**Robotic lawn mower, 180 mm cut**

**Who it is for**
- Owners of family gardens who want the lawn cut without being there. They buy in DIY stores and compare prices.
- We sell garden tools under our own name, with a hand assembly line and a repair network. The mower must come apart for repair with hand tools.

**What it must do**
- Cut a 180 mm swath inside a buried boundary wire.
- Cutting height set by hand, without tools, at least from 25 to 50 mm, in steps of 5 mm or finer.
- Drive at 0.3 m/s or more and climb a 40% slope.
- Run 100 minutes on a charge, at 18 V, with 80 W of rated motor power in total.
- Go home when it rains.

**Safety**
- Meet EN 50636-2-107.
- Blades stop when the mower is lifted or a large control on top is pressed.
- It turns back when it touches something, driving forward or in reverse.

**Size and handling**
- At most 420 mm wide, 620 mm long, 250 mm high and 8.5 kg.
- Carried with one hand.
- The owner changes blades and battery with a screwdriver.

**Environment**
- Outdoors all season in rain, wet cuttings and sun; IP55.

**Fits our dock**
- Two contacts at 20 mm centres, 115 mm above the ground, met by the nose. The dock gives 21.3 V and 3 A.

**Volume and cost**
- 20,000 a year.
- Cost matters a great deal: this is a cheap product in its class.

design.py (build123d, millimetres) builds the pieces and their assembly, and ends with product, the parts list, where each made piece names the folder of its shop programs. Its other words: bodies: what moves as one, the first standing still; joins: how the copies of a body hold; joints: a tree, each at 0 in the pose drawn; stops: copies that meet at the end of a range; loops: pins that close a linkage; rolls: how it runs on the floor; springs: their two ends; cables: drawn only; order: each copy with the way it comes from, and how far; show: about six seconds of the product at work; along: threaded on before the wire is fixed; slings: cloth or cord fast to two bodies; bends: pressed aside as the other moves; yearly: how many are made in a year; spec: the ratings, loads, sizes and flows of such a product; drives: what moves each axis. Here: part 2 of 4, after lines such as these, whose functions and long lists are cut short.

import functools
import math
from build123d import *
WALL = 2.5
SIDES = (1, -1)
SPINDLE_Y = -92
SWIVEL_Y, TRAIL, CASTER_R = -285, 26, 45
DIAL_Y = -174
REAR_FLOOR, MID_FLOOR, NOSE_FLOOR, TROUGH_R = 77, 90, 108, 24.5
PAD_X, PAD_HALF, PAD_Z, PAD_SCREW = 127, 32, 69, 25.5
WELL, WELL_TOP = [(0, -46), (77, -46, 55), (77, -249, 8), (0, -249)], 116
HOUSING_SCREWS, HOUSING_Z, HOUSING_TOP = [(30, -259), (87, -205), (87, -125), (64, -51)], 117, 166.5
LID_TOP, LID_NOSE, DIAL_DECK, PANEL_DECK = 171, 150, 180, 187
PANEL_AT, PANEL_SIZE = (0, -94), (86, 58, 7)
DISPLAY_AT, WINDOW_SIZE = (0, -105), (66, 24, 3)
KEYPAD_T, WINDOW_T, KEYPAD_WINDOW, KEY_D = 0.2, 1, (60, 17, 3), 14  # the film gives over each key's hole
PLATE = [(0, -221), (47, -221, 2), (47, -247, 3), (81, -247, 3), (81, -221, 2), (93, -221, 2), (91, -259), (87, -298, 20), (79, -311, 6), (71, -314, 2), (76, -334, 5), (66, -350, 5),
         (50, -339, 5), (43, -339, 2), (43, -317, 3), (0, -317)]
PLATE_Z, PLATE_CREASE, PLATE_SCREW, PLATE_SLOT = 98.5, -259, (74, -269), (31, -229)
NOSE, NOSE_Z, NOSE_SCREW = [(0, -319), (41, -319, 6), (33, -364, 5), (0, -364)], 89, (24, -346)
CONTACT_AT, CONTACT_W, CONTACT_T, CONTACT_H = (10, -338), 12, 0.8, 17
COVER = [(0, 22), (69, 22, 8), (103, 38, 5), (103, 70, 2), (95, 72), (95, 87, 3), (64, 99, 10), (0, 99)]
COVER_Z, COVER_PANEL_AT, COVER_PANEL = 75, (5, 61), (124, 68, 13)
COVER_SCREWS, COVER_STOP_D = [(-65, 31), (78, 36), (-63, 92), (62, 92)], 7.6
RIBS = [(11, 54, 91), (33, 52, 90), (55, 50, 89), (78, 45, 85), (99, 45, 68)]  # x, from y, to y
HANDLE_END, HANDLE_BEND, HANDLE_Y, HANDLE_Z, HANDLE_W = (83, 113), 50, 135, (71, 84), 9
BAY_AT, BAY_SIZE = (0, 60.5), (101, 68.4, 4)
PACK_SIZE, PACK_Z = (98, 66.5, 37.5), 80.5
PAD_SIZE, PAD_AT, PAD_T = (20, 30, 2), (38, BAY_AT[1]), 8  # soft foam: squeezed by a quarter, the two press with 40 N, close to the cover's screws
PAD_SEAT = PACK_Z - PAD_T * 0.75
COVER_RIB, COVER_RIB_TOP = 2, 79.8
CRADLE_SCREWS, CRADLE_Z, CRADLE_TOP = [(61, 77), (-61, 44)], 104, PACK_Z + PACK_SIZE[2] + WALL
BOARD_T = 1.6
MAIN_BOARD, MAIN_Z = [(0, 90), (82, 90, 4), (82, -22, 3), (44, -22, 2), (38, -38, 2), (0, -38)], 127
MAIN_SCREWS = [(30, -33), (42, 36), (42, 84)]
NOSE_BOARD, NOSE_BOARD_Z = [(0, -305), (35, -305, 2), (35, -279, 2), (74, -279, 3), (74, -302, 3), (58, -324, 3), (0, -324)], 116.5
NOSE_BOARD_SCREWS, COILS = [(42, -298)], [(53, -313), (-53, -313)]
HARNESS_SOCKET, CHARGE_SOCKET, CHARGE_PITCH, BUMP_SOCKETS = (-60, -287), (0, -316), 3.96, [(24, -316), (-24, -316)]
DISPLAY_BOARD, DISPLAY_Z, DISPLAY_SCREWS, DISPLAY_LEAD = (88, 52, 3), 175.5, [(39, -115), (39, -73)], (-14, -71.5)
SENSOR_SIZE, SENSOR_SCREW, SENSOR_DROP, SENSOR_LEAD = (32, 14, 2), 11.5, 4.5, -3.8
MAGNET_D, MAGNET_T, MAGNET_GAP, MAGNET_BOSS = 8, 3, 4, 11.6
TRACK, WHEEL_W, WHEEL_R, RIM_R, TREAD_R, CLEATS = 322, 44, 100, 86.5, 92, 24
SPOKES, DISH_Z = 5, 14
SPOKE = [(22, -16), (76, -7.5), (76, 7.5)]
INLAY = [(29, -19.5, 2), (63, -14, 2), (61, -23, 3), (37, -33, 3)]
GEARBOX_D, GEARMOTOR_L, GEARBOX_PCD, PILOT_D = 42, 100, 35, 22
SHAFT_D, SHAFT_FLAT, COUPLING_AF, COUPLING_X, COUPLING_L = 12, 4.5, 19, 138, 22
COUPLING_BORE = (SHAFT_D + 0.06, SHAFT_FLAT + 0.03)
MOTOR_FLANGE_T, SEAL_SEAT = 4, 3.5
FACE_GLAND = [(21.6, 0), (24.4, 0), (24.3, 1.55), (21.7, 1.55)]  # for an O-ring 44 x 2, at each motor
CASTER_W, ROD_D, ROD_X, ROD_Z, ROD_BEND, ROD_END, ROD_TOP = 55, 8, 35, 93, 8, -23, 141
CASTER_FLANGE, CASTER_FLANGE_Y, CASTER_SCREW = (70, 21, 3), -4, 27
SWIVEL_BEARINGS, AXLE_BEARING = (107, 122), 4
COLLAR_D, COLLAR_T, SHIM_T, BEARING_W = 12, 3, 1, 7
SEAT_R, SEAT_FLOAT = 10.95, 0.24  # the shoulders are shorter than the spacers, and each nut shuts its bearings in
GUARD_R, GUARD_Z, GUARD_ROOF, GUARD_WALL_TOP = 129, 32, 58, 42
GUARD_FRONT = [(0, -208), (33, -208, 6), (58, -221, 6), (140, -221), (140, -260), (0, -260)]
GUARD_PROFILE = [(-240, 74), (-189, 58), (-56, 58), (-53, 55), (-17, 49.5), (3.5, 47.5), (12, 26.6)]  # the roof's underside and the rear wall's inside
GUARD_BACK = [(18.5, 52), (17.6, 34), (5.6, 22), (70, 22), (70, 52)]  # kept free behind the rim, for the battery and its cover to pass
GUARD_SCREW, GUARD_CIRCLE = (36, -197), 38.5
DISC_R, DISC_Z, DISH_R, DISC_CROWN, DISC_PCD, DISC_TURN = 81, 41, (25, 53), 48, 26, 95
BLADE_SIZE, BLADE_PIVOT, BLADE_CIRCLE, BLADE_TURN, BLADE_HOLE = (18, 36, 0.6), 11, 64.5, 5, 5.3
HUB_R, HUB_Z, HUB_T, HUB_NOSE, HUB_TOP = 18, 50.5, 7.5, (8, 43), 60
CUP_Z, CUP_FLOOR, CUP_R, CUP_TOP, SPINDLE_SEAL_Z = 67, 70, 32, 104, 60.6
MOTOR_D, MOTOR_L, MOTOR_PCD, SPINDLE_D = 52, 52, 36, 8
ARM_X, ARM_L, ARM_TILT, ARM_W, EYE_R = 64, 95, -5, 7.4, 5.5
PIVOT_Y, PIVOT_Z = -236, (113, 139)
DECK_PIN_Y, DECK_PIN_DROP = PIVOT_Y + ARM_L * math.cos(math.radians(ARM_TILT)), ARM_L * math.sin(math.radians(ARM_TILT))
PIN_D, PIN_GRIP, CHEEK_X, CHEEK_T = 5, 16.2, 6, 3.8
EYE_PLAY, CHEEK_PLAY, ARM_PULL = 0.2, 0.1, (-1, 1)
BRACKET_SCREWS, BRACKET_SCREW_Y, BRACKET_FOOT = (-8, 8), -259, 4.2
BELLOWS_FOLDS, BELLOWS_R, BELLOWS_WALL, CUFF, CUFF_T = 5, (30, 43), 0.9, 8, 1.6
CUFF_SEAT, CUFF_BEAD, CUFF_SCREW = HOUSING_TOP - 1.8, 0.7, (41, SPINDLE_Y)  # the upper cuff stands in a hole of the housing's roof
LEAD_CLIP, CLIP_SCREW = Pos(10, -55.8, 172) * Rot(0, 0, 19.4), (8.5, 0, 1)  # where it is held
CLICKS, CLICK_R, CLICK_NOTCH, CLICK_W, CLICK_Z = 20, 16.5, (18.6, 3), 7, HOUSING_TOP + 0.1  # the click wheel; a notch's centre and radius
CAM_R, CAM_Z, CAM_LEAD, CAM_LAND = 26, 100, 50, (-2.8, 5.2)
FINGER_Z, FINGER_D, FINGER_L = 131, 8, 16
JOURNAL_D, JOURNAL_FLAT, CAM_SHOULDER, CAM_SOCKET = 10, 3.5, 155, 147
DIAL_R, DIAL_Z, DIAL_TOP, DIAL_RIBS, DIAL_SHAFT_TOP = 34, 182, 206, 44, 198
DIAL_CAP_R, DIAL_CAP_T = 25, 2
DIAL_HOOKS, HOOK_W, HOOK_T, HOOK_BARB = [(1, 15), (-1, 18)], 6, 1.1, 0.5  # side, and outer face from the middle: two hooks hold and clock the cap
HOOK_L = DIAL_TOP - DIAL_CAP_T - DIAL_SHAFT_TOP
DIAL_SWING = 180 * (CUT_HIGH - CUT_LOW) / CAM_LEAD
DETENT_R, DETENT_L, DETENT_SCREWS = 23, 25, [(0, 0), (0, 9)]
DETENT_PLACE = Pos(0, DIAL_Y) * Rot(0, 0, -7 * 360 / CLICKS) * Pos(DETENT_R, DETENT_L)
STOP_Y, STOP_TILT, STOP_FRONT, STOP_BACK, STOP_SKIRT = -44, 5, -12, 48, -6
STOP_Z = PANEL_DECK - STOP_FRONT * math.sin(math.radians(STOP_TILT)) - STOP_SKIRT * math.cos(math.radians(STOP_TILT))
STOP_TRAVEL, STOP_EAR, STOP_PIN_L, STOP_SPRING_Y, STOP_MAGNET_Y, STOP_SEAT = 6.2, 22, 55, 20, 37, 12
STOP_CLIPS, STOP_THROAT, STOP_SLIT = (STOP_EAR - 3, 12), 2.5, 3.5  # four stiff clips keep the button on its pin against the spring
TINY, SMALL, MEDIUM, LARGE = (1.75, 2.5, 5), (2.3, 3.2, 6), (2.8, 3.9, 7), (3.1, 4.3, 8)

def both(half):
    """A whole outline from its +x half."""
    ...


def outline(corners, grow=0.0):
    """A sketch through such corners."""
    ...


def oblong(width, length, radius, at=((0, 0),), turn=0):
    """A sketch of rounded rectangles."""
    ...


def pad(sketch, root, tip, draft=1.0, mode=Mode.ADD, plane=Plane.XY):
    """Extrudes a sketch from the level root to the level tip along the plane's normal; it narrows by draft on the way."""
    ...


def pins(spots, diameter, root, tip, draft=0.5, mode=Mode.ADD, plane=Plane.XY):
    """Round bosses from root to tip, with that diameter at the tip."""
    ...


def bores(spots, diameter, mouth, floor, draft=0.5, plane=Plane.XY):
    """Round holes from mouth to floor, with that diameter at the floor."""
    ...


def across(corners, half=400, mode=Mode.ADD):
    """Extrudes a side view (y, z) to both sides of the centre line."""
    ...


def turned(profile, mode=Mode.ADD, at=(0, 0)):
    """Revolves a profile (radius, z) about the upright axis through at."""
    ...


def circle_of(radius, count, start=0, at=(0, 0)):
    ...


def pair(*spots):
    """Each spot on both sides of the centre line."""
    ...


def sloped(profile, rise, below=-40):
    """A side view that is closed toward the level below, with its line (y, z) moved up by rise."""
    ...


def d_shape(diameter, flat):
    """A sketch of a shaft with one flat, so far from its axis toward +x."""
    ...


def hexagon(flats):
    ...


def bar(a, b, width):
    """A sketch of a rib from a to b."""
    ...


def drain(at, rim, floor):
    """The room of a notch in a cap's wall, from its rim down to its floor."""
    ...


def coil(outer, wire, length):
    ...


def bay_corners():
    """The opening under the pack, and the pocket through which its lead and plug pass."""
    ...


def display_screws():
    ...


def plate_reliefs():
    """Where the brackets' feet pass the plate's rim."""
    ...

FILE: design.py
def make_front_plate():
    profile = [(-380, PLATE_Z), (PLATE_CREASE, PLATE_Z), (-215, PLATE_Z + 6)]
    with BuildPart() as hollow:
        pad(outline(both(PLATE), -2.1), NOSE_FLOOR, PLATE_Z + 2, 3)
        across(sloped(profile, 2.2, 130), mode=Mode.INTERSECT)
    with BuildPart() as plate:
        pad(outline(both(PLATE)), NOSE_FLOOR, PLATE_Z, 3)
        across(sloped(profile, 0, 130), mode=Mode.INTERSECT)
        add(hollow.part, mode=Mode.SUBTRACT)
        pins(pair(PLATE_SCREW), 11.5, PLATE_Z + 1, PLATE_Z + 5, 1)
        pins(pair(PLATE_SCREW), 8, PLATE_Z + 4, NOSE_FLOOR)
        bores(pair(PLATE_SCREW), 7.6, PLATE_Z, PLATE_Z + 3.5, 2)
        bores(pair(PLATE_SCREW), MEDIUM[1], PLATE_Z + 3.5, NOSE_FLOOR, 0)
        pad(oblong(CASTER_FLANGE[0] + 2, CASTER_FLANGE[1] + 2, 4, [(0, SWIVEL_Y + CASTER_FLANGE_Y)]), PLATE_Z, PLATE_Z + 3, 0, Mode.SUBTRACT)
        bores([(0, SWIVEL_Y)], 33.5, PLATE_Z, PLATE_Z + 3, 0)
        pad(oblong(6, 9, 1, pair(PLATE_SLOT)), PLATE_Z, NOSE_FLOOR, 1, Mode.SUBTRACT)
        pad(oblong(15, 5, 0.6, pair((ARM_X, -249))), PLATE_Z, PLATE_Z + 2.2, 2, Mode.SUBTRACT)
        add(plate_reliefs(), mode=Mode.SUBTRACT)
    return plate.part


def nose_drain():
    """In the cover's front wall, between the contacts, so that they never stand in water."""
    return drain((0, NOSE[-1][1] + 2), NOSE_FLOOR - CONTACT_T, NOSE_Z + 2.2)


def make_nose_cover():
    top = NOSE_FLOOR - CONTACT_T

    def scoop(grow):  # room for the caster to swivel
        turned([(0, NOSE_Z - 2), (51.5 + grow, NOSE_Z - 2), (30 + grow, NOSE_Z + 15.5), (0, NOSE_Z + 15.5)], Mode.SUBTRACT, (0, SWIVEL_Y))

    with BuildPart() as hollow:
        pad(outline(both(NOSE), -2.2), top, NOSE_Z + 2.2, 3)
        scoop(3.5)
    with BuildPart() as cover:
        pad(outline(both(NOSE)), top, NOSE_Z, 3)
        fillet(cover.faces().sort_by(Axis.Z)[0].edges(), 2)
        scoop(0)
        for s in SIDES:  # the horns that steer the dock's tongue
            pad(bar((s * 31, -362), (s * 36, -369), 2.2), top, top - 9)
        add([hollow.part, nose_drain()], mode=Mode.SUBTRACT)
        pins(pair(NOSE_SCREW), 11.4, NOSE_Z + 1, NOSE_Z + 6.5, 1)
        pins(pair(NOSE_SCREW), 7.8, NOSE_Z + 5, NOSE_FLOOR)
        bores(pair(NOSE_SCREW), 7.4, NOSE_Z, NOSE_Z + 4, 2)
        bores(pair(NOSE_SCREW), MEDIUM[1], NOSE_Z + 3, NOSE_FLOOR)
    return cover.part


CONTACT_REACH, CONTACT_HEEL, CONTACT_BEND = 20.8, 6, 2.4  # from its screw to the upstand, and to its rear end


def make_contact():
    t = CONTACT_T
    with BuildPart() as contact:
        pad(outline([(CONTACT_HEEL, 0), (-CONTACT_REACH - t, 0, CONTACT_BEND + t), (-CONTACT_REACH - t, CONTACT_H), (-CONTACT_REACH, CONTACT_H), (-CONTACT_REACH, t, CONTACT_BEND), (CONTACT_HEEL, t)]),
            -CONTACT_W / 2, CONTACT_W / 2, 0, plane=Plane.YZ)
        bores([(0, 0)], SMALL[1], 0, t, 0)
    return contact.part


def make_battery_cover():
    skin, panel = COVER_Z - WALL, COVER_Z - WALL - 2
    with BuildPart() as ribs:
        for x, start, end in RIBS:
            runner = outline([(start, COVER_Z - 1), (start + 3, skin - 3), (start + 12, skin - 8, 8), (end - 4, skin - 8, 4), (end, COVER_Z - 1)])
            with BuildPart(mode=Mode.PRIVATE) as rib:
                pad(oblong(4.6, end - start, 2.2, pair((x, (start + end) / 2))), COVER_Z - 1, skin - 8, 6)
                pad(runner, -110, 110, 0, Mode.INTERSECT, Plane.YZ)
            add(rib.part)
    with BuildPart() as cover:
        pad(outline(both(COVER)), COVER_Z, skin, 2)
        pad(oblong(*COVER_PANEL, [COVER_PANEL_AT]), skin, panel, 20)
        add(ribs.part)
        # inside, a rim that enters the bay and keeps the gasket, and ribs from side to side that stiffen the span between the screws
        pad(outline(bay_corners(), -0.3), COVER_Z, COVER_RIB_TOP, 3)
        with BuildPart(mode=Mode.PRIVATE) as cells:
            pad(outline(bay_corners(), -0.3 - COVER_RIB), COVER_RIB_TOP, COVER_Z - 2, 1)
            pad(oblong(160, COVER_RIB + 0.2, 0, [(0, PAD_AT[1] + s * (PAD_SIZE[1] + COVER_RIB + 0.4) / 2) for s in SIDES]), COVER_Z - 2, COVER_RIB_TOP, 1, Mode.SUBTRACT)
            pad(oblong(PAD_SIZE[0] + 2 * COVER_RIB + 0.6, PAD_SIZE[1] + 2, 0, pair(PAD_AT)), COVER_Z - 2, COVER_RIB_TOP, 1, Mode.SUBTRACT)
        with BuildPart(mode=Mode.PRIVATE) as floor:  # as deep as the panel outside allows
            pad(outline(both(COVER)), COVER_Z, COVER_RIB_TOP, 0)
            pad(oblong(COVER_PANEL[0] - 2 * WALL, COVER_PANEL[1] - 2, COVER_PANEL[2] - 1, [COVER_PANEL_AT]), COVER_Z, COVER_Z - 2, 20)
        add(cells.part & floor.part, mode=Mode.SUBTRACT)
        pad(oblong(PAD_SIZE[0] + 0.2, PAD_SIZE[1] + 0.2, 1, pair(PAD_AT)), COVER_RIB_TOP, PAD_SEAT, 1, Mode.SUBTRACT)
        bores(COVER_SCREWS, 8.2, panel - 1, skin, 0)
        pins(COVER_SCREWS, COVER_STOP_D, COVER_Z, REAR_FLOOR)  # stops for the gasket's squeeze
        bores(COVER_SCREWS, LARGE[1], skin, REAR_FLOOR, 0)
    return cover.part


GASKET_T, WELL_GASKET_W, BAY_GASKET_T = 1.5, 4, 3  # soft foam, squeezed by a third
BAY_GASKET = [(-73, 22.3, 6), (68, 22.3, 6), (86, 31, 5), (86, 42, 4), (75, 46, 4), (75, 70, 5), (54.5, 70, 1), (54.5, 98.7, 6), (-54.5, 98.7, 6), (-54.5, 39, 3), (-73, 39, 6)]


def make_bay_gasket():
    with BuildPart() as gasket:
        pad(outline(BAY_GASKET), 0, BAY_GASKET_T, 0)
        pad(outline(bay_corners()), 0, BAY_GASKET_T, 0, Mode.SUBTRACT)
        bores(COVER_SCREWS[:2], COVER_STOP_D + 0.1, 0, BAY_GASKET_T, 0)
    return gasket.part


def make_well_gasket():
    with BuildPart() as gasket:
        pad(outline(both(WELL), WELL_GASKET_W), 0, GASKET_T, 0)
        pad(outline(both(WELL)), 0, GASKET_T, 0, Mode.SUBTRACT)
    return gasket.part


def make_battery_pad():
    with BuildPart() as cushion:
        pad(oblong(*PAD_SIZE), 0, PAD_T, 0)
    return cushion.part


def make_cradle():
    width, length, _ = BAY_SIZE
    posts = pair(*MAIN_SCREWS[1:])
    with BuildPart() as cradle:
        pad(oblong(width + 4, length + 4, 5, [BAY_AT]), CRADLE_Z, CRADLE_TOP, 2)
        pad(oblong(26, 16, 6, [(x - math.copysign(6, x), y) for x, y in CRADLE_SCREWS]), CRADLE_Z, CRADLE_Z + 3)
        pad(oblong(width - 0.4, length - 0.4, 2.8, [BAY_AT]), CRADLE_Z, CRADLE_TOP - WALL, 2, Mode.SUBTRACT)
        pins(posts, SMALL[2], CRADLE_TOP, MAIN_Z)
        bores(posts, SMALL[0], MAIN_Z, CRADLE_TOP - 0.8)
        bores(CRADLE_SCREWS, LARGE[1], CRADLE_Z, CRADLE_Z + 3, 0)
    return cradle.part


def handle_plan(width):
    x, y = HANDLE_END
    with BuildSketch() as plan:
        with BuildLine() as middle:
            Line((-HANDLE_BEND, HANDLE_Y), (HANDLE_BEND, HANDLE_Y))
            for s in SIDES:
                TangentArc((s * HANDLE_BEND, HANDLE_Y), (s * x, y), tangent=(s, 0))
        SlotArc(middle.wire(), width)
    return plan.sketch


def make_handle():
    low, top = HANDLE_Z
    with BuildPart() as handle:
        pad(handle_plan(HANDLE_W + 1), top, low, 2)
        fillet(handle.faces().sort_by(Axis.Z)[0].edges(), 3)
        with BuildPart(mode=Mode.PRIVATE) as channel:
            pad(handle_plan(HANDLE_W - 4.4), top, low + 3, 2)
            pins(pair(HANDLE_END), 9, low, top, mode=Mode.SUBTRACT)
            pad(oblong(2, 12, 0, [(x, HANDLE_Y) for x in (-48, -24, 0, 24, 48)]), low, top, 0.5, Mode.SUBTRACT)
        add(channel.part, mode=Mode.SUBTRACT)
        bores(pair(HANDLE_END), LARGE[0], top, low + 1.8)
    return handle.part


# ---- Wheels and caster; their +z points outboard

def inlays(grow=0.0):
    with BuildSketch() as sketch:
        with PolarLocations(0, SPOKES):
            add(outline(INLAY, grow))
    return sketch.sketch


def rim_line():
    """The face on which the tread is moulded."""
    return [(RIM_R, -WHEEL_W / 2), (RIM_R + 0.4, -2.5), (RIM_R + 1.37, -1.2), (RIM_R + 1.4, 0), (RIM_R + 1.37, 1.2), (RIM_R + 0.4, 2.5), (RIM_R, WHEEL_W / 2)]


CAP_R, CAP_BEAD, CAP_BEAD_Z = 84, 0.7, 15


def make_wheel():
    half, socket = WHEEL_W / 2, COUPLING_X + COUPLING_L - TRACK / 2
    with BuildPart() as wheel:
        turned([(0, -half), *rim_line(), (CAP_R + 0.6, half), (CAP_R + 0.1, half - 1.5), (CAP_R + 0.05, CAP_BEAD_Z + 0.8), (CAP_R + CAP_BEAD + 0.05, CAP_BEAD_Z + 0.8), (CAP_R + CAP_BEAD + 0.05, CAP_BEAD_Z - 0.8),
                (CAP_R, CAP_BEAD_Z - 2.2), (CAP_R - 0.7, CAP_BEAD_Z - 2.2), (CAP_R - 1, -half + 3, 1.5), (0, -half + 3)])
        pad(hexagon(COUPLING_AF + 7), -half, socket + 3)
        pad(inlays(0.3), -half, DISH_Z + 3.5)
        for a, b in zip(circle_of(11, SPOKES, 8), circle_of(CAP_R, SPOKES, 8)):
            pad(bar(a, b, 2.2), -half + 1, socket + 2, 0.5)
        pad(inlays(-1.7), -half, DISH_Z + 1.5, 1, Mode.SUBTRACT)
        pad(hexagon(COUPLING_AF + 0.38), -half, socket, 0.5, Mode.SUBTRACT)
        bores([(0, 0)], 6.6, socket, socket + 3, 0)
    return wheel.part


def make_tread():
    half = WHEEL_W / 2
    with BuildPart() as cleat:
        pad(outline([(TREAD_R - 1.5, -4.4), (TREAD_R + 2, -2.4), (WHEEL_R, -1.2, 0.8), (WHEEL_R, 1.2, 0.8), (TREAD_R + 2, 2.4), (TREAD_R - 1.5, 4.4)]), 0, half, 0.6)
    with BuildPart() as tread:
        turned([*rim_line(), (TREAD_R - 0.4, half), (TREAD_R, 1.4), (TREAD_R + 3, 0.8), (TREAD_R + 3, -0.8), (TREAD_R, -1.4), (TREAD_R - 0.4, -half)])
        with PolarLocations(0, CLEATS):
            add([cleat.part, Rot(180, 0, 180 / CLEATS) * cleat.part])
    return tread.part


def make_wheel_cap():
    half, t = WHEEL_W / 2, 2
    star = [tuple(Vector(*p).rotate(Axis.Z, 360 * k / SPOKES))[:2] + (2.5,) for k in range(SPOKES) for p in SPOKE]

    def spokes(inset):
        with BuildPart() as body:
            pad(outline(star, -inset), DISH_Z - t, half + 4 - inset, 15)
            turned([(0, 0), (80, 0), (80, half - 0.3 - inset), (73, half - 0.3 - inset), (16, half + 3.5 - inset), (0, half + 3.5 - inset)], Mode.INTERSECT)
        return body.part

    with BuildPart() as cap:
        turned([(0, DISH_Z), (68, DISH_Z, 3), (74, half, 1.5), (CAP_R - 0.1, half, 0.8), (CAP_R, CAP_BEAD_Z + 0.7), (CAP_R + CAP_BEAD, CAP_BEAD_Z + 0.7), (CAP_R + CAP_BEAD, CAP_BEAD_Z - 0.3),
                (CAP_R - 0.3, CAP_BEAD_Z - 2.2), (CAP_R - 1.6, CAP_BEAD_Z - 2.2), (CAP_R - 1.9, half - t), (75, half - t), (69, DISH_Z - t, 4), (0, DISH_Z - t)])
        with BuildPart(mode=Mode.PRIVATE) as raised:
            add(spokes(0))
            turned([(0, 0), (90, 0), (90, half - 1), (74.5, half - 1), (68.5, DISH_Z - 1), (0, DISH_Z - 1)], Mode.SUBTRACT)
        add(raised.part)
        pad(inlays(3), DISH_Z, DISH_Z + 3, 35)  # a frame round each window
        add(spokes(t), mode=Mode.SUBTRACT)
        pad(inlays(), DISH_Z - t - 1, half, 0, Mode.SUBTRACT)
        pad(outline([(-CAP_R - 2, -4.5), (0.8 - CAP_R, -3), (0.8 - CAP_R, 3), (-CAP_R - 2, 4.5)]), half, CAP_BEAD_Z + 0.7, 0.6, Mode.SUBTRACT)  # to pry it off
    return cap.part


def make_coupling():
    with BuildPart() as coupling:
        pad(hexagon(COUPLING_AF), 0, COUPLING_L - 0.6, 0)
        pad(hexagon(COUPLING_AF - 0.5), COUPLING_L - 0.6, COUPLING_L, 45)
        pad(d_shape(*COUPLING_BORE), 0, COUPLING_L, 0, Mode.SUBTRACT)
    return coupling.part


def flange_screws():
    return [(a * PAD_SCREW, b * PAD_SCREW) for a in SIDES for b in SIDES]


def make_motor_flange():
    top = SEAL_SEAT + 7
    with BuildPart() as flange:
        pad(oblong(61, 61, 5), 0, MOTOR_FLANGE_T, 2)
        pins([(0, 0)], 26.6, 1, top, 1)
        for a, b in zip(circle_of(12, 4, 45), circle_of(29, 4, 45)):
            pad(bar(a, b, 2.2), 3, 8)
        turned([(0, 0), (PILOT_D / 2 + 0.6, 0), (PILOT_D / 2 + 0.11, 0.5), (PILOT_D / 2 + 0.11, 2.1), (8, 2.1), (8, SEAL_SEAT), (10.98, SEAL_SEAT), (10.98, top - 0.6), (11.4, top), (0, top)], Mode.SUBTRACT)
        turned(FACE_GLAND, Mode.SUBTRACT)
        bores(flange_screws(), LARGE[1], 0, MOTOR_FLANGE_T, 0)
        bores(circle_of(GEARBOX_PCD / 2, 4), 4.5, 0, MOTOR_FLANGE_T, 0)
    return flange.part


def make_caster_half():
    half, seat, floor = CASTER_W / 2, AXLE_BEARING + BEARING_W, AXLE_BEARING - SEAT_FLOAT / 2
    with BuildPart() as shell:  # the seat takes a 608 bearing
        turned([(CASTER_R, 0), (CASTER_R - 0.4, 11), (CASTER_R - 1, 11.4), (CASTER_R - 4, half - 2, 12), (24, half, 20), (12, half, 1.5), (11.5, seat + 0.6), (SEAT_R + 0.04, seat - 1), (SEAT_R, floor + 3), (SEAT_R, floor),
                (9.6, floor), (9.5, 0), (13.4, 0), (14.4, half - WALL, 1), (24, half - WALL, 18), (CASTER_R - 6.3, half - 4.3, 9.5), (CASTER_R - 3.3, 11), (CASTER_R - 2.8, 0)])
        for a, b in zip(circle_of(13, 6), circle_of(CASTER_R - 2, 6)):
            with BuildPart(mode=Mode.PRIVATE) as rib:
                pad(bar(a, b, 2), half, 1, 0.5)
                turned([(12.6, 0), (CASTER_R - 1.5, 0), (CASTER_R - 2, 11), (CASTER_R - 5, half - 3, 11), (24, half - 1), (12.6, half - 2)], Mode.INTERSECT)
            add(rib.part)
        # half the rim is tongue and half is rebate: the weld's shear joint
        step = CASTER_R - 1.6
        revolve(Rot(0, 0, 1) * (Plane.XZ * outline([(CASTER_R - 2.8, 0), (step, 0), (step - 0.1, -1.5), (CASTER_R - 2.7, -1.5)])), Axis.Z, 178)
        revolve(Rot(0, 0, 180) * (Plane.XZ * outline([(CASTER_R - 4, 0), (step, 0), (step - 0.1, 1.6), (CASTER_R - 4, 1.6)])), Axis.Z, 180, mode=Mode.SUBTRACT)
    return shell.part


STEM_PATH = [(ROD_END, TRAIL, CASTER_R), (ROD_X, TRAIL, CASTER_R), (ROD_X, 0, ROD_Z), (0, 0, ROD_Z), (0, 0, ROD_TOP)]
STEM_THREAD = 14


def make_caster_stem():
    with BuildPart() as stem:
        with BuildLine() as path:
            FilletPolyline(*STEM_PATH, radius=ROD_BEND)
        with BuildSketch(Plane(STEM_PATH[0], z_dir=(1, 0, 0))):
            Circle(ROD_D / 2)
        sweep(path=path.line)
    return stem.part


def ring(bore, outside, length):
    with BuildPart() as washer:
        turned([(bore / 2, 0), (outside / 2, 0), (outside / 2, length), (bore / 2, length)])
    return washer.part


def make_caster_housing():  # its two seats take 608 bearings
    low, high = SWIVEL_BEARINGS
    foot, top, floor = NOSE_FLOOR - 3, high + BEARING_W, high - SEAT_FLOAT
    with BuildPart() as housing:
        pad(oblong(*CASTER_FLANGE, [(0, CASTER_FLANGE_Y)]), foot, NOSE_FLOOR)
        pins([(0, 0)], 32, foot, NOSE_FLOOR, 1)
        pins([(0, 0)], 27.2, NOSE_FLOOR, top, 1)
        turned([(0, foot), (11.6, foot), (11.3, low), (SEAT_R + 0.04, low + 1), (SEAT_R, low + 4), (SEAT_R, low + BEARING_W), (9.8, low + BEARING_W), (9.6, floor), (SEAT_R, floor),
                (SEAT_R, floor + 3), (SEAT_R + 0.04, top - 1), (11.4, top), (0, top)], Mode.SUBTRACT)
        pins(pair((CASTER_SCREW, CASTER_FLANGE_Y)), MEDIUM[2], foot, foot - 6)
        bores(pair((CASTER_SCREW, CASTER_FLANGE_Y)), MEDIUM[0], NOSE_FLOOR, foot - 4.7, 0)
    return housing.part


# ---- Cutting deck

def guard_plan(radius):
    with BuildSketch() as plan:
        with Locations((0, SPINDLE_Y)):
            Circle(radius)
            Rectangle(2 * radius, 170, align=(Align.CENTER, Align.MAX))
    return plan.sketch


def guard_screws():
    return [*pair(GUARD_SCREW), *circle_of(GUARD_CIRCLE, 3, -90, (0, SPINDLE_Y))]


GUARD_BEVEL = [(-280, 70), (-222, 70), (-190, GUARD_Z), (-190, 0), (-280, 0)]


def make_guard():
    hub = (0, SPINDLE_Y)

    def hood(inset):
        with BuildPart() as body:
            pad(guard_plan(GUARD_R - 5.5 - inset * 1.1), GUARD_Z, 80, 22)
            across(sloped(GUARD_PROFILE, WALL - inset), mode=Mode.INTERSECT)
        return body.part

    with BuildPart() as trough:
        pad(guard_plan(GUARD_R - WALL), GUARD_WALL_TOP, GUARD_Z + 3, 3)
        across([(-188, GUARD_Z), (-280, GUARD_Z), (-280, 60), (-211, 60)], mode=Mode.SUBTRACT)
        across([*[(y - WALL, z) for y, z in GUARD_BACK[:2]], (70, 34), (70, 52)], mode=Mode.SUBTRACT)
    with BuildPart() as guard:
        pad(guard_plan(GUARD_R), GUARD_WALL_TOP, GUARD_Z, 3)
        fillet(guard.faces().sort_by(Axis.Z)[0].edges(), 3)
        across(GUARD_BACK, mode=Mode.SUBTRACT)
        add(trough.part, mode=Mode.SUBTRACT)
        add(hood(0))
        add(hood(WALL), mode=Mode.SUBTRACT)
        across(GUARD_BEVEL, mode=Mode.SUBTRACT)
        pad(outline(both(GUARD_FRONT)), 0, 100, 0, Mode.SUBTRACT)
        with BuildPart(mode=Mode.PRIVATE) as towers:
            pins(guard_screws(), 15, GUARD_ROOF, CUP_Z, 2)
            pins([hub], 52, GUARD_ROOF, CUP_Z, 2)
            across(sloped(GUARD_PROFILE, 1), mode=Mode.SUBTRACT)
        add(towers.part)
        bores(guard_screws(), 10.5, GUARD_ROOF - 1, CUP_Z - WALL, 2)
        bores(guard_screws(), MEDIUM[1], CUP_Z - 3, CUP_Z, 0)
        bores([hub], 47, CUP_Z, GUARD_ROOF + WALL, 2)
        bores([hub], 2 * HUB_R + 3, GUARD_ROOF, CUP_Z, 0)
    return guard.part


def cheeks(length, y):
    """A sketch of the fork that takes an arm's eye, about x = 0."""
    return oblong(CHEEK_T, length, 1, [(s * CHEEK_X, y) for s in SIDES])


CUP_WALL_Y = -139


def pin_spots(end, play):
    """The lower and the upper pin (y, z) at the arms' front (-1) or rear (1) end, set off by half of that play."""
    y, drop = (DECK_PIN_Y, DECK_PIN_DROP) if end > 0 else (PIVOT_Y, 0)
    return [(y + end * pull * play / 2, z + drop) for z, pull in zip(PIVOT_Z, ARM_PULL)]


def bracket_holes():
    return [(y - PIVOT_Y, z - PIVOT_Z[0]) for y, z in pin_spots(-1, EYE_PLAY + CHEEK_PLAY)]

def make_cup():
    hub, top = (0, SPINDLE_Y), PIVOT_Z[1] + DECK_PIN_DROP + 6.5
    with BuildPart() as cup:
        pins([hub], 2 * GUARD_CIRCLE + 10, CUP_Z, CUP_FLOOR, 1)
        pad(outline(both([(0, -110), (36, -110), (ARM_X + 9, -122, 4), (ARM_X + 9, -151, 4), (48, -151, 5), (43, -203, 6), (29, -203, 6), (28, -143, 12), (0, -143)])), CUP_Z, CUP_FLOOR)
        turned([(0, CUP_FLOOR), (CUP_R + 0.3, CUP_FLOOR), (CUP_R, CUP_TOP - 1.5), (CUP_R - 0.8, CUP_TOP), (0, CUP_TOP)], at=hub)
        pins([hub], 26.6, CUP_Z, SPINDLE_SEAL_Z - 1.5, 1)
        pad(outline(both([(0, CUP_WALL_Y - 1.9), (45.5, CUP_WALL_Y - 1.9), (ARM_X - CHEEK_X, DECK_PIN_Y + 9.5), (ARM_X - CHEEK_X, DECK_PIN_Y + 13.3), (55.7, DECK_PIN_Y + 13.3), (44.4, CUP_WALL_Y + 1.9),
                          (0, CUP_WALL_Y + 1.9)])), CUP_FLOOR, top, 0.5)
        for s in SIDES:
            pad(Pos(s * ARM_X, 0) * cheeks(22, DECK_PIN_Y + 3), CUP_FLOOR, top, 0.5)
            pad(oblong(2 * CHEEK_X, 3.6, 0, [(s * ARM_X, DECK_PIN_Y + 11.5)]), CUP_FLOOR, top - 12, 0.5)
            pad(bar((s * 18, SPINDLE_Y - 24), (s * 26, CUP_WALL_Y), 2.4), CUP_FLOOR, CUP_TOP - CUFF - 2, 0.5)
            pad(bar((s * 28, SPINDLE_Y - 12), (s * (ARM_X - CHEEK_X), DECK_PIN_Y + 12), 2.4), CUP_FLOOR, CUP_TOP - CUFF - 2, 0.5)
            pad(bar((s * GUARD_SCREW[0], CUP_WALL_Y), (s * GUARD_SCREW[0], GUARD_SCREW[1]), 3), CUP_FLOOR, CUP_Z + 8, 0.5)
        # the finger, which lies on the cam: on the centre line, so that the deck hangs square
        pins([(0, FINGER_Z)], FINGER_D - 0.1, -CUP_WALL_Y, FINGER_L - CUP_WALL_Y, plane=Plane.XZ)
        bores([(0, FINGER_Z)], 3, FINGER_L - CUP_WALL_Y, 1 - CUP_WALL_Y, plane=Plane.XZ)
        pins(guard_screws(), MEDIUM[2], CUP_FLOOR, CUP_Z + 8)
        bores([hub], 2 * CUP_R - 5.4, CUP_TOP, CUP_FLOOR)
        turned([(r, CUP_FLOOR - z) for r, z in FACE_GLAND], Mode.SUBTRACT, hub)
        # the motor's pilot, the seat of a shaft seal 8 x 22 x 7, and the gap round the hub's neck
        turned([(0, CUP_FLOOR), (PILOT_D / 2 + 0.6, CUP_FLOOR), (PILOT_D / 2 + 0.11, CUP_FLOOR - 0.5), (PILOT_D / 2 + 0.11, CUP_FLOOR - 2.1), (10.98, CUP_FLOOR - 2.6), (10.98, SPINDLE_SEAL_Z), (0, SPINDLE_SEAL_Z)],
               Mode.SUBTRACT, hub)
        bores([hub], 2 * HUB_NOSE[0] + 2, SPINDLE_SEAL_Z, SPINDLE_SEAL_Z - 1.5, 0)
        bores(circle_of(MOTOR_PCD / 2, 4, 45, hub), 4.5, CUP_FLOOR, CUP_Z, 0)
        bores(guard_screws(), MEDIUM[0], CUP_Z, CUP_Z + 8, 0)
        for s in SIDES:
            bores(pin_spots(1, EYE_PLAY + CHEEK_PLAY), PIN_D + CHEEK_PLAY, s * (ARM_X + 10), s * (ARM_X - 10), 0, Plane.YZ)
    return cup.part


def make_bracket():
    """About its lower pin; the tub's floor lies on its foot."""
    foot = NOSE_FLOOR - PIVOT_Z[0]
    rise = PIVOT_Z[1] - PIVOT_Z[0]
    with BuildPart() as bracket:
        pad(outline(both([(0, -28.5), (15, -28.5, 4), (16.3, -10), (16.3, 14, 2), (0, 14)])), foot - BRACKET_FOOT, foot)
        pad(cheeks(18, -1.5), foot, rise + 6.5, 0.5)
        pad(oblong(2 * CHEEK_X, 3, 0, [(0, -8.6)]), foot, rise + 6.5, 0.5)
        pad(oblong(2 * CHEEK_X - CHEEK_T, 24, 0, [(0, 6)]), foot - BRACKET_FOOT, foot, 0, Mode.SUBTRACT)
        bores(bracket_holes(), PIN_D + CHEEK_PLAY, -10, 10, 0, Plane.YZ)
        screws = [(x, BRACKET_SCREW_Y - PIVOT_Y) for x in BRACKET_SCREWS]
        bores(screws, 7.2, foot - BRACKET_FOOT, foot - 3, 0)
        bores(screws, MEDIUM[1], foot - 3, foot, 0)
    return bracket.part


def make_arm():
    """Two links on a cross bar, about the axis of the chassis pins."""
    with BuildPart() as arm:
        for way in SIDES:
            pad(oblong(4.2, ARM_L - 4, 0, pair((ARM_X, ARM_L / 2))), 0, way * (EYE_R - 0.5), 2)
            pad(outline(both([(0, 18), (ARM_X, 18), (ARM_X, 42), (ARM_X - 5, 42), (44, 28), (0, 28)])), 0, way * 1.5)
            pad(oblong(2 * ARM_X, 3, 0, [(0, 23)]), 0, way * 4, 2)
        for s in SIDES:
            pins([(0, 0), (ARM_L, 0)], 2 * EYE_R, s * ARM_X - ARM_W / 2, s * ARM_X + ARM_W / 2, 0, plane=Plane.YZ)
            bores([(0, 0), (ARM_L, 0)], PIN_D + EYE_PLAY, s * ARM_X - 5, s * ARM_X + 5, 0, Plane.YZ)
    return arm.part


PIN_HEAD, PIN_GROOVE, PIN_TIP = (8, 1.6), (4, 0.75), 2.2  # the groove takes a DIN 6799 clip of 4


def make_pin():
    r, end = PIN_D / 2, PIN_GRIP + PIN_GROOVE[1] + PIN_TIP
    with BuildPart() as pin:
        turned([(0, PIN_HEAD[1]), (PIN_HEAD[0] / 2, PIN_HEAD[1], 0.6), (PIN_HEAD[0] / 2, 0), (r, 0), (r, -PIN_GRIP), (PIN_GROOVE[0] / 2, -PIN_GRIP), (PIN_GROOVE[0] / 2, -PIN_GRIP - PIN_GROOVE[1]),
                (r, -PIN_GRIP - PIN_GROOVE[1]), (r, 0.5 - end), (r - 0.5, -end), (0, -end)])
    return pin.part


BELLOWS_Z = (CUP_TOP - CUFF, HOUSING_TOP - 0.2)
FOLDS_Z = (CUFF + 1.5, HOUSING_TOP - WALL - CUFF - BELLOWS_Z[0])


def bellows_folds(out=0.0):
    """The folds' corners as radius, height and rounding: of the wall's middle, or of a face so far outside it."""
    rise = (FOLDS_Z[1] - FOLDS_Z[0]) / (2 * BELLOWS_FOLDS)
    slant = out * math.hypot(BELLOWS_R[1] - BELLOWS_R[0], rise) / rise
    return [(BELLOWS_R[k % 2] + slant, FOLDS_Z[0] + k * rise, 0.9 + (out if k % 2 else -out)) for k in range(1, 2 * BELLOWS_FOLDS)]


def make_bellows():  # 50 Shore A: its deep, thin folds take 2 N at the lowest cut, where the deck weighs 10 N
    length, seat, (low, high), r = BELLOWS_Z[1] - BELLOWS_Z[0], CUFF_SEAT - BELLOWS_Z[0], FOLDS_Z, CUP_R + CUFF_T
    inner = [(CUP_R + 0.5, 0), (CUP_R, 0.8), (CUP_R, low + 1.2), *bellows_folds(-BELLOWS_WALL / 2), (CUP_R, high - 1.2), (CUP_R, length)]
    beads = [(r + 1.2, 0), (r + 1.2, 1.3), (r, 1.45), (r, 5.15), (r + 1.2, 5.3), (r + 1.2, 6.5), (r, 7)]  # they keep the tie
    outer = [*beads, (r, low + 0.8), *bellows_folds(BELLOWS_WALL / 2), (r, high - 0.8), (r, seat), (r + CUFF_BEAD, seat), (r + CUFF_BEAD, seat + 0.5), (r - 0.5, length)]
    with BuildPart() as bellows:
        turned(outer + inner[::-1])
    return bellows.part


def make_cuff_ring():
    """Goes in from above, and squeezes the bellows' upper cuff by a fifth against the housing. The motor's plug passes its bore."""
    r, ears = CUP_R + CUFF_T / 5, pair((CUFF_SCREW[0], 0))
    with BuildPart() as clamp:
        pad(oblong(2 * CUFF_SCREW[0] + 9, 9, 4.4), 0, 2)
        turned([(0, -8), (r - 1, -8), (r - 0.03, -6), (r + 0.03, 0), (r + 5, 0), (r + 4.9, 2), (0, 2)])
        turned([(0, -8), (r - 2.4, -8), (r - 2.2, 2, 1.5), (r + 1, 2), (r + 1, 3), (0, 3)], Mode.SUBTRACT)
        bores(ears, SMALL[1], 0, 2, 0)
    return clamp.part


INSERT = (5.6, 5.7, 0.8)  # outside, length, plain lead-in


def blade_pivots():
    return circle_of(BLADE_CIRCLE, 3, BLADE_TURN)


def make_disc():
    inner, outer = DISH_R
    with BuildPart() as disc:
        turned([(HUB_NOSE[0] + 0.1, DISC_CROWN), (inner, DISC_CROWN), (outer, DISC_Z), (DISC_R, DISC_Z, 0.8), (DISC_R - 0.1, DISC_Z + 3.5), (DISC_R - 2, DISC_Z + 3.5), (DISC_R - 3, DISC_Z + WALL),
                (outer + 0.3, DISC_Z + WALL), (inner + 0.3, HUB_Z), (HUB_NOSE[0] + 0.1, HUB_Z)])
        pins(blade_pivots(), 11.4, DISC_Z + 1, DISC_Z + 6, 3)  # each takes a heat-set insert M4
        bores(blade_pivots(), INSERT[0] - 0.04, DISC_Z, DISC_Z + 6, 0)
        bores(circle_of(DISC_PCD / 2, 3, DISC_TURN), 4.5, DISC_CROWN, HUB_Z, 0)
    return disc.part


HUB_BORE, HUB_SET_Z, HUB_SET_TURN = 12.5, HUB_Z + HUB_T / 2, DISC_TURN + 60


def make_hub():
    nose, tip = HUB_NOSE
    floor = HUB_TOP - HUB_BORE
    with BuildPart() as hub:
        turned([(0, tip), (nose - 1, tip), (nose, tip + 1), (nose, HUB_Z), (HUB_R - 0.4, HUB_Z), (HUB_R, HUB_Z + 0.4), (HUB_R, HUB_Z + HUB_T - 0.4), (HUB_R - 0.4, HUB_Z + HUB_T), (nose, HUB_Z + HUB_T),
                (nose, HUB_TOP - 0.5), (nose - 0.5, HUB_TOP), (SPINDLE_D / 2 + 0.4, HUB_TOP), (SPINDLE_D / 2, HUB_TOP - 0.4), (SPINDLE_D / 2, floor - 1), (0, floor - 3.3)])
        bores(circle_of(DISC_PCD / 2, 3, DISC_TURN), 4, HUB_Z, HUB_Z + HUB_T, 0)
        bores([(0, HUB_SET_Z)], 4, HUB_R + 1, 0, 0, Plane.YZ.rotated((0, 0, HUB_SET_TURN)))
    return hub.part


BLADE_BEVEL, BLADE_EDGE = 15, 0.05


def make_blade():
    width, length, t = BLADE_SIZE
    land = (t - BLADE_EDGE) / math.tan(math.radians(BLADE_BEVEL))
    with BuildPart() as blade:
        pad(outline(both([(0, 0), (width / 2 - land, 0), (width / 2, t - BLADE_EDGE), (width / 2, t), (0, t)])), BLADE_PIVOT, BLADE_PIVOT - length, 0, plane=Plane.XZ)
        bores([(0, 0)], BLADE_HOLE, 0, t, 0)
    return blade.part


def cross(span, width):
    a, b = span / 2, width / 2
    return both([(0, a), (b, a), (b, b), (a, b), (a, -b), (b, -b), (b, -a), (0, -a)])


BLADE_SCREW = (8.6, 2.6, 5, 1, 5.5)  # head across and high, shoulder across and long, M4 thread
BLADE_SCREW_CROSS = (4.4, 1, 2)  # span, width, depth


def make_blade_screw():
    head, high, shoulder, play, thread = BLADE_SCREW
    with BuildPart() as screw:
        turned([(0, high), (head / 2 - 1.6, high), (head / 2, high - 1.4), (head / 2, 0), (shoulder / 2, 0), (shoulder / 2, -play), (2, -play), (2, 0.4 - play - thread), (1.6, -play - thread), (0, -play - thread)])
        pad(outline(cross(*BLADE_SCREW_CROSS[:2])), high, high - BLADE_SCREW_CROSS[2], 0, Mode.SUBTRACT)
    return screw.part


# ---- Height setting

def make_housing():
    hub, dial, hole = (0, SPINDLE_Y), (0, DIAL_Y), CUP_R + CUFF_T
    ceiling, posts, clip = HOUSING_TOP - WALL, pair(MAIN_SCREWS[0]), (LEAD_CLIP * Pos(*CLIP_SCREW)).position
    screws = [*[tuple((DETENT_PLACE * Pos(*at)).position)[:2] for at in DETENT_SCREWS], *pair(CUFF_SCREW)]
    with BuildPart() as housing:
        pad(outline(both(WELL), 3), HOUSING_Z, HOUSING_TOP)
        fillet(housing.faces().sort_by(Axis.Z)[-1].edges(), 4)
        pad(outline(both(WELL), 6), HOUSING_Z, HOUSING_Z + WALL)
        pad(outline(both(WELL), 6), HOUSING_Z, HOUSING_Z - 2)
        pad(outline(both(WELL), WELL_GASKET_W + 0.15), HOUSING_Z - 2, HOUSING_Z, 1, Mode.SUBTRACT)  # the gasket's bed
        pins(pair(*HOUSING_SCREWS), 11, HOUSING_Z, HOUSING_Z + WALL, 1)
        pins([(x, y - 3) for x, y in posts], 14, HOUSING_Z, HOUSING_Z + WALL, 1)
        pad(outline(both(WELL), 0.6), HOUSING_Z, ceiling, 1, Mode.SUBTRACT)
        pins([hub], 2 * hole + 5.2, ceiling, ceiling - 5.5)
        pins([dial], 16, ceiling, CAM_SHOULDER + 0.3)
        pins([dial], 18, ceiling, ceiling - 2.5)
        pins(posts, SMALL[2], HOUSING_Z + WALL, MAIN_Z)
        pins(screws, SMALL[2], ceiling, ceiling - 7.5)
        pins([(clip.X, clip.Y)], SMALL[2], HOUSING_TOP, clip.Z)
        bores([(clip.X, clip.Y)], SMALL[0], clip.Z, ceiling + 1.3, 0)
        bores([dial], JOURNAL_D + 0.2, HOUSING_TOP, CAM_SHOULDER)
        turned([(0, HOUSING_TOP), (JOURNAL_D / 2 + 2.1, HOUSING_TOP), (JOURNAL_D / 2 + 1.65, HOUSING_TOP - 0.5), (JOURNAL_D / 2 + 1.65, HOUSING_TOP - 2.6), (0, HOUSING_TOP - 2.6)], Mode.SUBTRACT, dial)  # O-ring 10 x 2
        # a funnel leads the bellows' cuff in, and its bead snaps over the seat
        turned([(0, HOUSING_TOP), (hole + CUFF_BEAD + 0.3, HOUSING_TOP), (hole + CUFF_BEAD + 0.2, CUFF_SEAT), (hole, CUFF_SEAT), (hole + 0.04, ceiling - 3.5), (hole + 1.5, ceiling - 5.5), (0, ceiling - 5.5)],
               Mode.SUBTRACT, hub)
        bores(posts, SMALL[0], MAIN_Z, HOUSING_Z + 2, 0)
        bores(screws, SMALL[0] - 0.1, HOUSING_TOP, HOUSING_TOP - 8.3)
        bores(pair(*HOUSING_SCREWS), MEDIUM[1], HOUSING_Z, HOUSING_Z + WALL, 0)
    return housing.part


def cam_edge():
    """The cam's edge as angle and height: a level land for each click, so that the deck's weight can't turn it, and a ramp of 30 degrees to the next."""
    clicks, step = round(DIAL_SWING * CLICKS / 360), CAM_LEAD / CLICKS
    edge = [(90 + k * 360 / CLICKS + end, FINGER_Z - FINGER_D / 2 + k * step) for k in range(-clicks, clicks + 1) for end in CAM_LAND]
    return [(edge[0][0] - 20, edge[0][1]), *edge[1:-1], (edge[-1][0] + 10, edge[-1][1])]


def make_cam():
    """A tube whose stepped edge carries the deck's finger. It goes on the dial's shaft from below."""
    edge = cam_edge()
    (start, foot), (end, top) = edge[0], edge[-1]
    with BuildPart() as above:
        loft([Rot(0, 0, angle) * (Plane.XZ * oblong(12, top + 3 - z, 0, [(CAM_R, (top + 3 + z) / 2)])) for angle, z in edge], ruled=True)
    with BuildPart() as cam:
        turned([(0, CAM_Z), (CAM_R + 0.4, CAM_Z), (CAM_R - 0.1, top + 1), (CAM_R - WALL, top + 1), (CAM_R - WALL - 0.5, CAM_Z + WALL), (0, CAM_Z + WALL)])
        add(above.part, mode=Mode.SUBTRACT)
        pad(outline([(0, 0), *[circle_of(40, 1, a)[0] for a in (start + 2, end - 2)]]), top + 2, foot - 0.5, 0.5, Mode.SUBTRACT)
        pins([(0, 0)], 14.6, CAM_Z, CAM_SHOULDER)
        pad(d_shape(JOURNAL_D, JOURNAL_FLAT + 0.05), CAM_SHOULDER, CAM_SOCKET, 0.5, Mode.SUBTRACT)
        pad(d_shape(JOURNAL_D + 1.2, JOURNAL_FLAT + 0.65), CAM_SHOULDER, CAM_SHOULDER - 0.8, 45, Mode.SUBTRACT)
        bores([(0, 0)], 9.4, CAM_Z, CAM_SOCKET - WALL)
        bores([(0, 0)], LARGE[1], CAM_SOCKET - WALL, CAM_SOCKET, 0)
    return cam.part


DIAL_HUB_Z = DIAL_DECK + 5.2


def make_dial_shaft():
    """Its click wheel lies on the housing's roof; a flat at each end turns the cam and takes the dial."""
    shaft = JOURNAL_D - 0.1
    with BuildSketch() as wheel:
        Circle(CLICK_R)
        with PolarLocations(CLICK_NOTCH[0], CLICKS):
            Circle(CLICK_NOTCH[1], mode=Mode.SUBTRACT)
    with BuildPart() as stem:
        pad(wheel.sketch, CLICK_Z, CLICK_Z + CLICK_W, 0)
        bores([(0, 0)], 25, CLICK_Z + CLICK_W, CLICK_Z + 3, 2)
        for root, shoulder, end in ((CLICK_Z + 3, DIAL_HUB_Z, DIAL_SHAFT_TOP), (CLICK_Z, CAM_SHOULDER, CAM_SOCKET)):
            pins([(0, 0)], shaft, root, shoulder)
            pad(d_shape(shaft, JOURNAL_FLAT), shoulder, end, 0.5)
        bores([(0, 0)], MEDIUM[0] - 0.1, DIAL_SHAFT_TOP, CLICK_Z + 10)
        bores([(0, 0)], LARGE[0] - 0.3, CAM_SOCKET, CLICK_Z + 7.5)
    return stem.part


def make_detent():
    """A leaf whose nose clicks into the wheel's notches, 2.5 mm of height a click."""
    nose = (CLICK_NOTCH[0] - CLICK_NOTCH[1] + 1.8 - DETENT_R, -DETENT_L)  # 0.3 into the notch: its preload
    with BuildPart() as detent:
        pad(oblong(11, 19, 4.5, [(0, 4.5)]), 2, 0)
        pad(bar((-4.2, 6), (nose[0] + 1.2, nose[1]), 1.7), 2, CLICK_W, 0.5)  # clear of the housing's top
        pins([nose], 4.2, 2, CLICK_W)
        bores(DETENT_SCREWS, SMALL[1], 0, 2, 0)
    return detent.part


def make_dial():
    hub_top = DIAL_SHAFT_TOP + WALL
    with BuildPart() as dial:
        turned([(DIAL_R - 2.8, DIAL_Z), (DIAL_R - 0.2, DIAL_Z), (DIAL_R - 1.2, DIAL_TOP, 2.5), (DIAL_CAP_R + 0.4, DIAL_TOP), (DIAL_CAP_R, DIAL_TOP - 0.5),
                (DIAL_CAP_R, DIAL_TOP - DIAL_CAP_T), (23.5, DIAL_TOP - DIAL_CAP_T), (23.3, hub_top), (0, hub_top),
                (0, DIAL_SHAFT_TOP), (25.8, DIAL_SHAFT_TOP), (27.6, DIAL_TOP - WALL), (DIAL_R - 3.6, DIAL_TOP - WALL)])
        with PolarLocations(0, DIAL_RIBS):  # the grip's ribs
            add(Pos(DIAL_R - 0.7, 0, DIAL_Z - 0.2) * Rot(0, -2.2, 0) * Solid.make_cone(1.5, 1.1, DIAL_TOP - DIAL_Z - 2.3))
        split(bisect_by=Plane.XY.offset(DIAL_Z))
        pins([(0, 0)], 15, DIAL_SHAFT_TOP, DIAL_HUB_Z)
        pad(bar((0, -25.4), (0, -DIAL_R + 2.6), 2.6), DIAL_TOP - 2.4, DIAL_Z + 1, 0.5)  # meets the lid's stop
        pad(d_shape(JOURNAL_D, JOURNAL_FLAT + 0.05), DIAL_HUB_Z, DIAL_SHAFT_TOP, 0.5, Mode.SUBTRACT)
        bores([(0, 0)], MEDIUM[1], DIAL_SHAFT_TOP, hub_top, 0)
        pad(oblong(HOOK_W + 0.4, 2.2, 0, [(0, s * (y - 1)) for s, y in DIAL_HOOKS]), DIAL_SHAFT_TOP, hub_top, 0, Mode.SUBTRACT)  # the hooks' windows
    return dial.part


def make_dial_cap():
    with BuildPart() as cap:
        pins([(0, 0)], 2 * DIAL_CAP_R - 0.3, 0, DIAL_CAP_T, 1)
        hook = [(-HOOK_T, 0), (0, 0), (0, 0.05 - HOOK_L), (HOOK_BARB, 0.05 - HOOK_L - HOOK_BARB), (HOOK_BARB, -HOOK_L - 0.8), (-0.2, -HOOK_L - 2.4), (0.15 - HOOK_T, -HOOK_L - 2.4)]
        for s, y in DIAL_HOOKS:
            across([(s * (y + out), z) for out, z in hook], HOOK_W / 2)
        pad(oblong(4, 4, 0, [(0, DIAL_CAP_R)]), DIAL_CAP_T, 0, 0, Mode.SUBTRACT)  # to pry it off
        pad(outline([(-5, -10), (5, -10), (0, -21)]), DIAL_CAP_T, DIAL_CAP_T - 0.4, 0, Mode.SUBTRACT)  # the pointer that the scale is read by
    return cap.part


# ---- Console

def make_stop_button():
    """About its pin."""
    top = Pos(0, 14, 21) * Rot(-10, 0, 0)

    def cap(inset):
        foot = outline(both([(0, STOP_FRONT), (36, STOP_FRONT, 4), (33, STOP_BACK, 6), (0, STOP_BACK)]), -inset)
        crown = outline(both([(0, -19), (25, -19, 4), (30, 30, 6), (0, 30)]), -inset)
        with BuildPart() as body:
            loft([Pos(0, 0, STOP_SKIRT) * foot, Pos(0, 0, -inset) * top * crown], ruled=True)
            if not inset:
                fillet(body.faces().sort_by(Axis.Z)[-1].edges(), 2)
        return body.part

    with BuildPart() as fittings:  # clips for the pin, the spring's seat and the magnet's boss
        pad(oblong(2.6, 7, 0, pair(*[(x, 0) for x in STOP_CLIPS])), 30, -3.5, 0.5)
        pins([(0, STOP_MAGNET_Y)], MAGNET_D + 3.4, 30, STOP_SKIRT + 1, 1)
        pins([(0, STOP_SPRING_Y)], 8.6, 30, STOP_SEAT, 1)
        pins([(0, STOP_SPRING_Y)], 4.6, STOP_SEAT, STOP_SEAT - 4, 3)
        add(cap(1), mode=Mode.INTERSECT)
        bores([(0, 0)], 3, -STOP_EAR, STOP_EAR, 0, Plane.YZ)
        pad(outline(both([(0, STOP_SLIT), (0.55, STOP_SLIT), (0.65, 0), (STOP_THROAT / 2, 0), (STOP_THROAT / 2, -1.6), (2, -3.6), (0, -3.6)])), -STOP_EAR, STOP_EAR, 0, Mode.SUBTRACT, Plane.YZ)
        bores([(0, STOP_MAGNET_Y)], MAGNET_D + 0.15, STOP_SKIRT, STOP_SKIRT + 1 + MAGNET_T, 0)
        bores([(0, STOP_MAGNET_Y)], 6, STOP_SKIRT, 13, 1)
        bores([(0, STOP_SPRING_Y)], 2, 0, 17.5, 1)
    with BuildPart() as button:
        add(cap(0))
        pad(oblong(46, 2.8, 1.3, [(0, 24)]), -0.3, 0.8, 25, plane=Plane(top))  # a ridge for the thumb
        add(cap(2.2), mode=Mode.SUBTRACT)
        add(fittings.part)
    return button.part


STOP_PLACE = Pos(0, STOP_Y, STOP_Z) * Rot(STOP_TILT, 0, 0)
STOP_SPRING = (8.4, 0.7, round((STOP_PLACE * Pos(0, STOP_SPRING_Y - 3.5, STOP_SEAT)).position.Z - PANEL_DECK, 1))


def make_stop_spring():
    return coil(*STOP_SPRING)


def make_keypad():
    with BuildPart() as keypad:
        pad(oblong(*PANEL_SIZE), 0, KEYPAD_T, 0)
        pad(oblong(*KEYPAD_WINDOW, [(0, DISPLAY_AT[1] - PANEL_AT[1])]), 0, KEYPAD_T, 0, Mode.SUBTRACT)
    return keypad.part


def make_window():
    with BuildPart() as window:
        pad(oblong(*WINDOW_SIZE), 0, WINDOW_T, 0)
    return window.part


ELECTRODE = (5.4, 1.6, 3, 7)  # head across and high, shank across and long


def make_electrode():
    head, high, shank, length = ELECTRODE
    with BuildPart() as electrode:
        turned([(0, high), (head / 2, high, 0.8), (head / 2, 0), (shank / 2, 0), (shank / 2, 0.4 - length), (shank / 2 - 0.4, -length), (0, -length)])
    return electrode.part


# ---- Boards

def board(plan, screws, hole=SMALL[1]):
    with BuildPart() as bare:
        pad(plan, 0, BOARD_T, 0)
        bores(screws, hole, 0, BOARD_T, 0)
    return bare.part


def make_main_board():
    return board(outline(both(MAIN_BOARD)), pair(*MAIN_SCREWS))


def make_nose_board():
    with BuildPart() as bare:
        add(board(outline(both(NOSE_BOARD)), pair(*NOSE_BOARD_SCREWS)))
        bores(pair((CHARGE_PITCH / 2, CHARGE_SOCKET[1])), 1.7, 0, BOARD_T, 0)  # the charge socket's square pins
    return bare.part


def make_display_board():
    return board(oblong(*DISPLAY_BOARD, [PANEL_AT]), display_screws())


def make_hall_board():
    return board(oblong(*SENSOR_SIZE), pair((SENSOR_SCREW, 0)), TINY[1])


# ---- Bought parts, to their catalogue sizes

def screw(diameter, length, head, high, tip, drive):
    """A pan or cap screw: its head stands on z = 0."""
    r, cap = diameter / 2, drive is not None
    crown = [(head / 2 - 0.35, high), (head / 2, high - 0.4)] if cap and high >= diameter else [(head * 0.33, high), (head / 2, high * 0.5, high * 0.6)]
    with BuildPart() as body:
        turned([(0, high), *crown, (head / 2, 0), (r, 0), (r, tip - length), (r * (0.78 if tip < r else 0.2), -length), (0, -length)])
        pad(hexagon(drive) if cap else outline(cross(head * 0.55, diameter * 0.24)), high, high * 0.42, 0, Mode.SUBTRACT)
    return body.part


def make_tapping_screw(diameter, length):
    return screw(diameter, length, 1.9 * diameter, 0.83 * diameter, 0.8 * diameter, None)


def make_set_screw():  # ISO 4026 M4x12
    with BuildPart() as body:
        turned([(0, 0), (2, 0), (2, -11.5), (1.55, -12), (0, -12)])
        pad(hexagon(2), 0, -2.5, 0, Mode.SUBTRACT)
    return body.part


def make_nut(diameter, flats, high, collar=0.0):
    with BuildPart() as nut:
        pad(hexagon(flats), 0, high, 0)
        turned([(0, 0), (flats / 2, 0), (flats * 0.6, flats * 0.07), (flats * 0.6, high - flats * 0.07), (flats / 2, high), (0, high)], Mode.INTERSECT)
        if collar:
            turned([(0, high), (flats * 0.47, high), (flats * 0.47, high + collar, collar * 0.4), (0, high + collar)])
        bores([(0, 0)], diameter, 0, high + collar, 0)
    return nut.part


def make_e_clip():  # DIN 6799 4
    with BuildPart() as clip:
        add(ring(4, 9, 0.7))
        pad(outline([(0, -1.7), (5, -2.4), (5, 2.4), (0, 1.7)]), 0, 0.7, 0, Mode.SUBTRACT)
    return clip.part


def make_insert():  # M4, heat-set; its mouth is z = 0
    outside, length, lead_in = INSERT
    with BuildPart() as insert:
        turned([(2.1, 0), (outside / 2, 0), (outside / 2, length), (2, length), (2, lead_in), (2.1, lead_in - 0.1)])
    return insert.part


def make_rod(diameter, length):
    with BuildPart() as rod:
        turned([(0, 0), (diameter / 2 - 0.2, 0), (diameter / 2, 0.2), (diameter / 2, length - 0.2), (diameter / 2 - 0.2, length), (0, length)])
    return rod.part


def make_o_ring(bore, cord):
    with BuildPart() as o_ring:
        Torus((bore + cord) / 2, cord / 2)
    return o_ring.part


def make_shaft_seal(bore):  # 22 x 7, type AS; its air side lies on z = 0
    r = bore / 2
    with BuildPart() as seal:
        turned([(10.65, 0), (11, 0.7), (11, 6.3), (10.65, 7), (9.8, 7), (9.6, 2), (r + 2.1, 2), (r + 2.5, 5.6), (r + 1.6, 6.6), (r, 5), (r + 1.4, 1.4), (r, 0.7), (r, 0.3), (r + 1.5, 0)])
    return seal.part


def make_gearmotor():
    """Motor with Hall sensors and a three-stage planetary gear; its face is z = 0."""
    r = GEARBOX_D / 2
    with BuildPart() as case:
        turned([(SHAFT_D / 2 + 0.05, 2), (PILOT_D / 2 - 0.3, 2), (PILOT_D / 2, 1.7), (PILOT_D / 2, 0), (r, 0), (r, -46), (r - 0.8, -46), (r - 0.8, -48), (r - 0.3, -48), (r - 0.3, 10 - GEARMOTOR_L),
                (r - 1, 10 - GEARMOTOR_L), (r - 1, -GEARMOTOR_L, 2), (0, -GEARMOTOR_L), (0, -16), (SHAFT_D / 2 + 0.05, -16)])
        bores(circle_of(GEARBOX_PCD / 2, 4), 4, 0, -8, 0)
    return case.part


def make_gearmotor_shaft():
    shoulder = COUPLING_X - PAD_X
    end = shoulder + COUPLING_L - 0.5
    with BuildPart() as shaft:
        turned([(0, -15.9), (SHAFT_D / 2, -15.9), (SHAFT_D / 2, end - 1.5), (SHAFT_D / 2 - 0.9, end), (3, end), (3, end - 15), (0, end - 15)])
        pad(oblong(4, 14, 0, [(SHAFT_FLAT + 2, 0)]), shoulder, end, 0, Mode.SUBTRACT)
    return shaft.part


def make_blade_motor():
    r = MOTOR_D / 2
    with BuildPart() as case:
        turned([(SPINDLE_D / 2 + 0.05, -2), (PILOT_D / 2, -2), (PILOT_D / 2, 0), (r, 0, 1), (r, 8), (r - 0.6, 8), (r - 0.6, MOTOR_L - 10), (r, MOTOR_L - 10), (r, MOTOR_L, 2), (0, MOTOR_L), (0, 40),
                (SPINDLE_D / 2 + 0.05, 40)])
        bores(circle_of(MOTOR_PCD / 2, 4, 45), 4, 0, 7, 0)
    return case.part


def make_blade_motor_shaft():
    tip = HUB_TOP - HUB_BORE - CUP_FLOOR
    with BuildPart() as shaft:
        turned([(0, tip), (SPINDLE_D / 2 - 0.5, tip), (SPINDLE_D / 2, tip + 0.5), (SPINDLE_D / 2, 39.9), (0, 39.9)])
        pad(oblong(2, 8, 0, [(SPINDLE_D / 2 + 0.5, 0)]), HUB_SET_Z - CUP_FLOOR - 2.2, HUB_SET_Z - CUP_FLOOR + 2.5, 0, Mode.SUBTRACT)  # the flat's end keeps the set screw, and so the disc
    return shaft.part


def make_battery():
    with BuildPart() as pack:
        pad(oblong(*PACK_SIZE[::2], 8, [(0, PACK_SIZE[2] / 2)]), -PACK_SIZE[1] / 2, PACK_SIZE[1] / 2, 0, plane=Plane.XZ)
    return pack.part


def make_cable_tie():
    with BuildPart() as tie:
        add(ring(2 * CUP_R + 3, 2 * CUP_R + 5.2, 3.6))  # drawn snug; its ratchet goes on until the cuff is squeezed by a fifth
        pad(oblong(4, 5.5, 0.6, [(CUP_R + 4, 0)]), 0, 3.6, 0)
    return tie.part


def make_p_clip():
    """About the 4 mm lead that it grips."""
    with BuildPart() as clip:
        pins([(0, 0)], 6, -4.75, 4.75, 0, plane=Plane.XZ)
        pad(oblong(12.5, 9.5, 0, [(6.75, 0)]), CLIP_SCREW[2], CLIP_SCREW[2] + 2, 0)
        bores([(0, 0)], 4.05, -5, 5, 0, Plane.XZ)
        bores([CLIP_SCREW[:2]], 3.4, 0, 4, 0)
    return clip.part
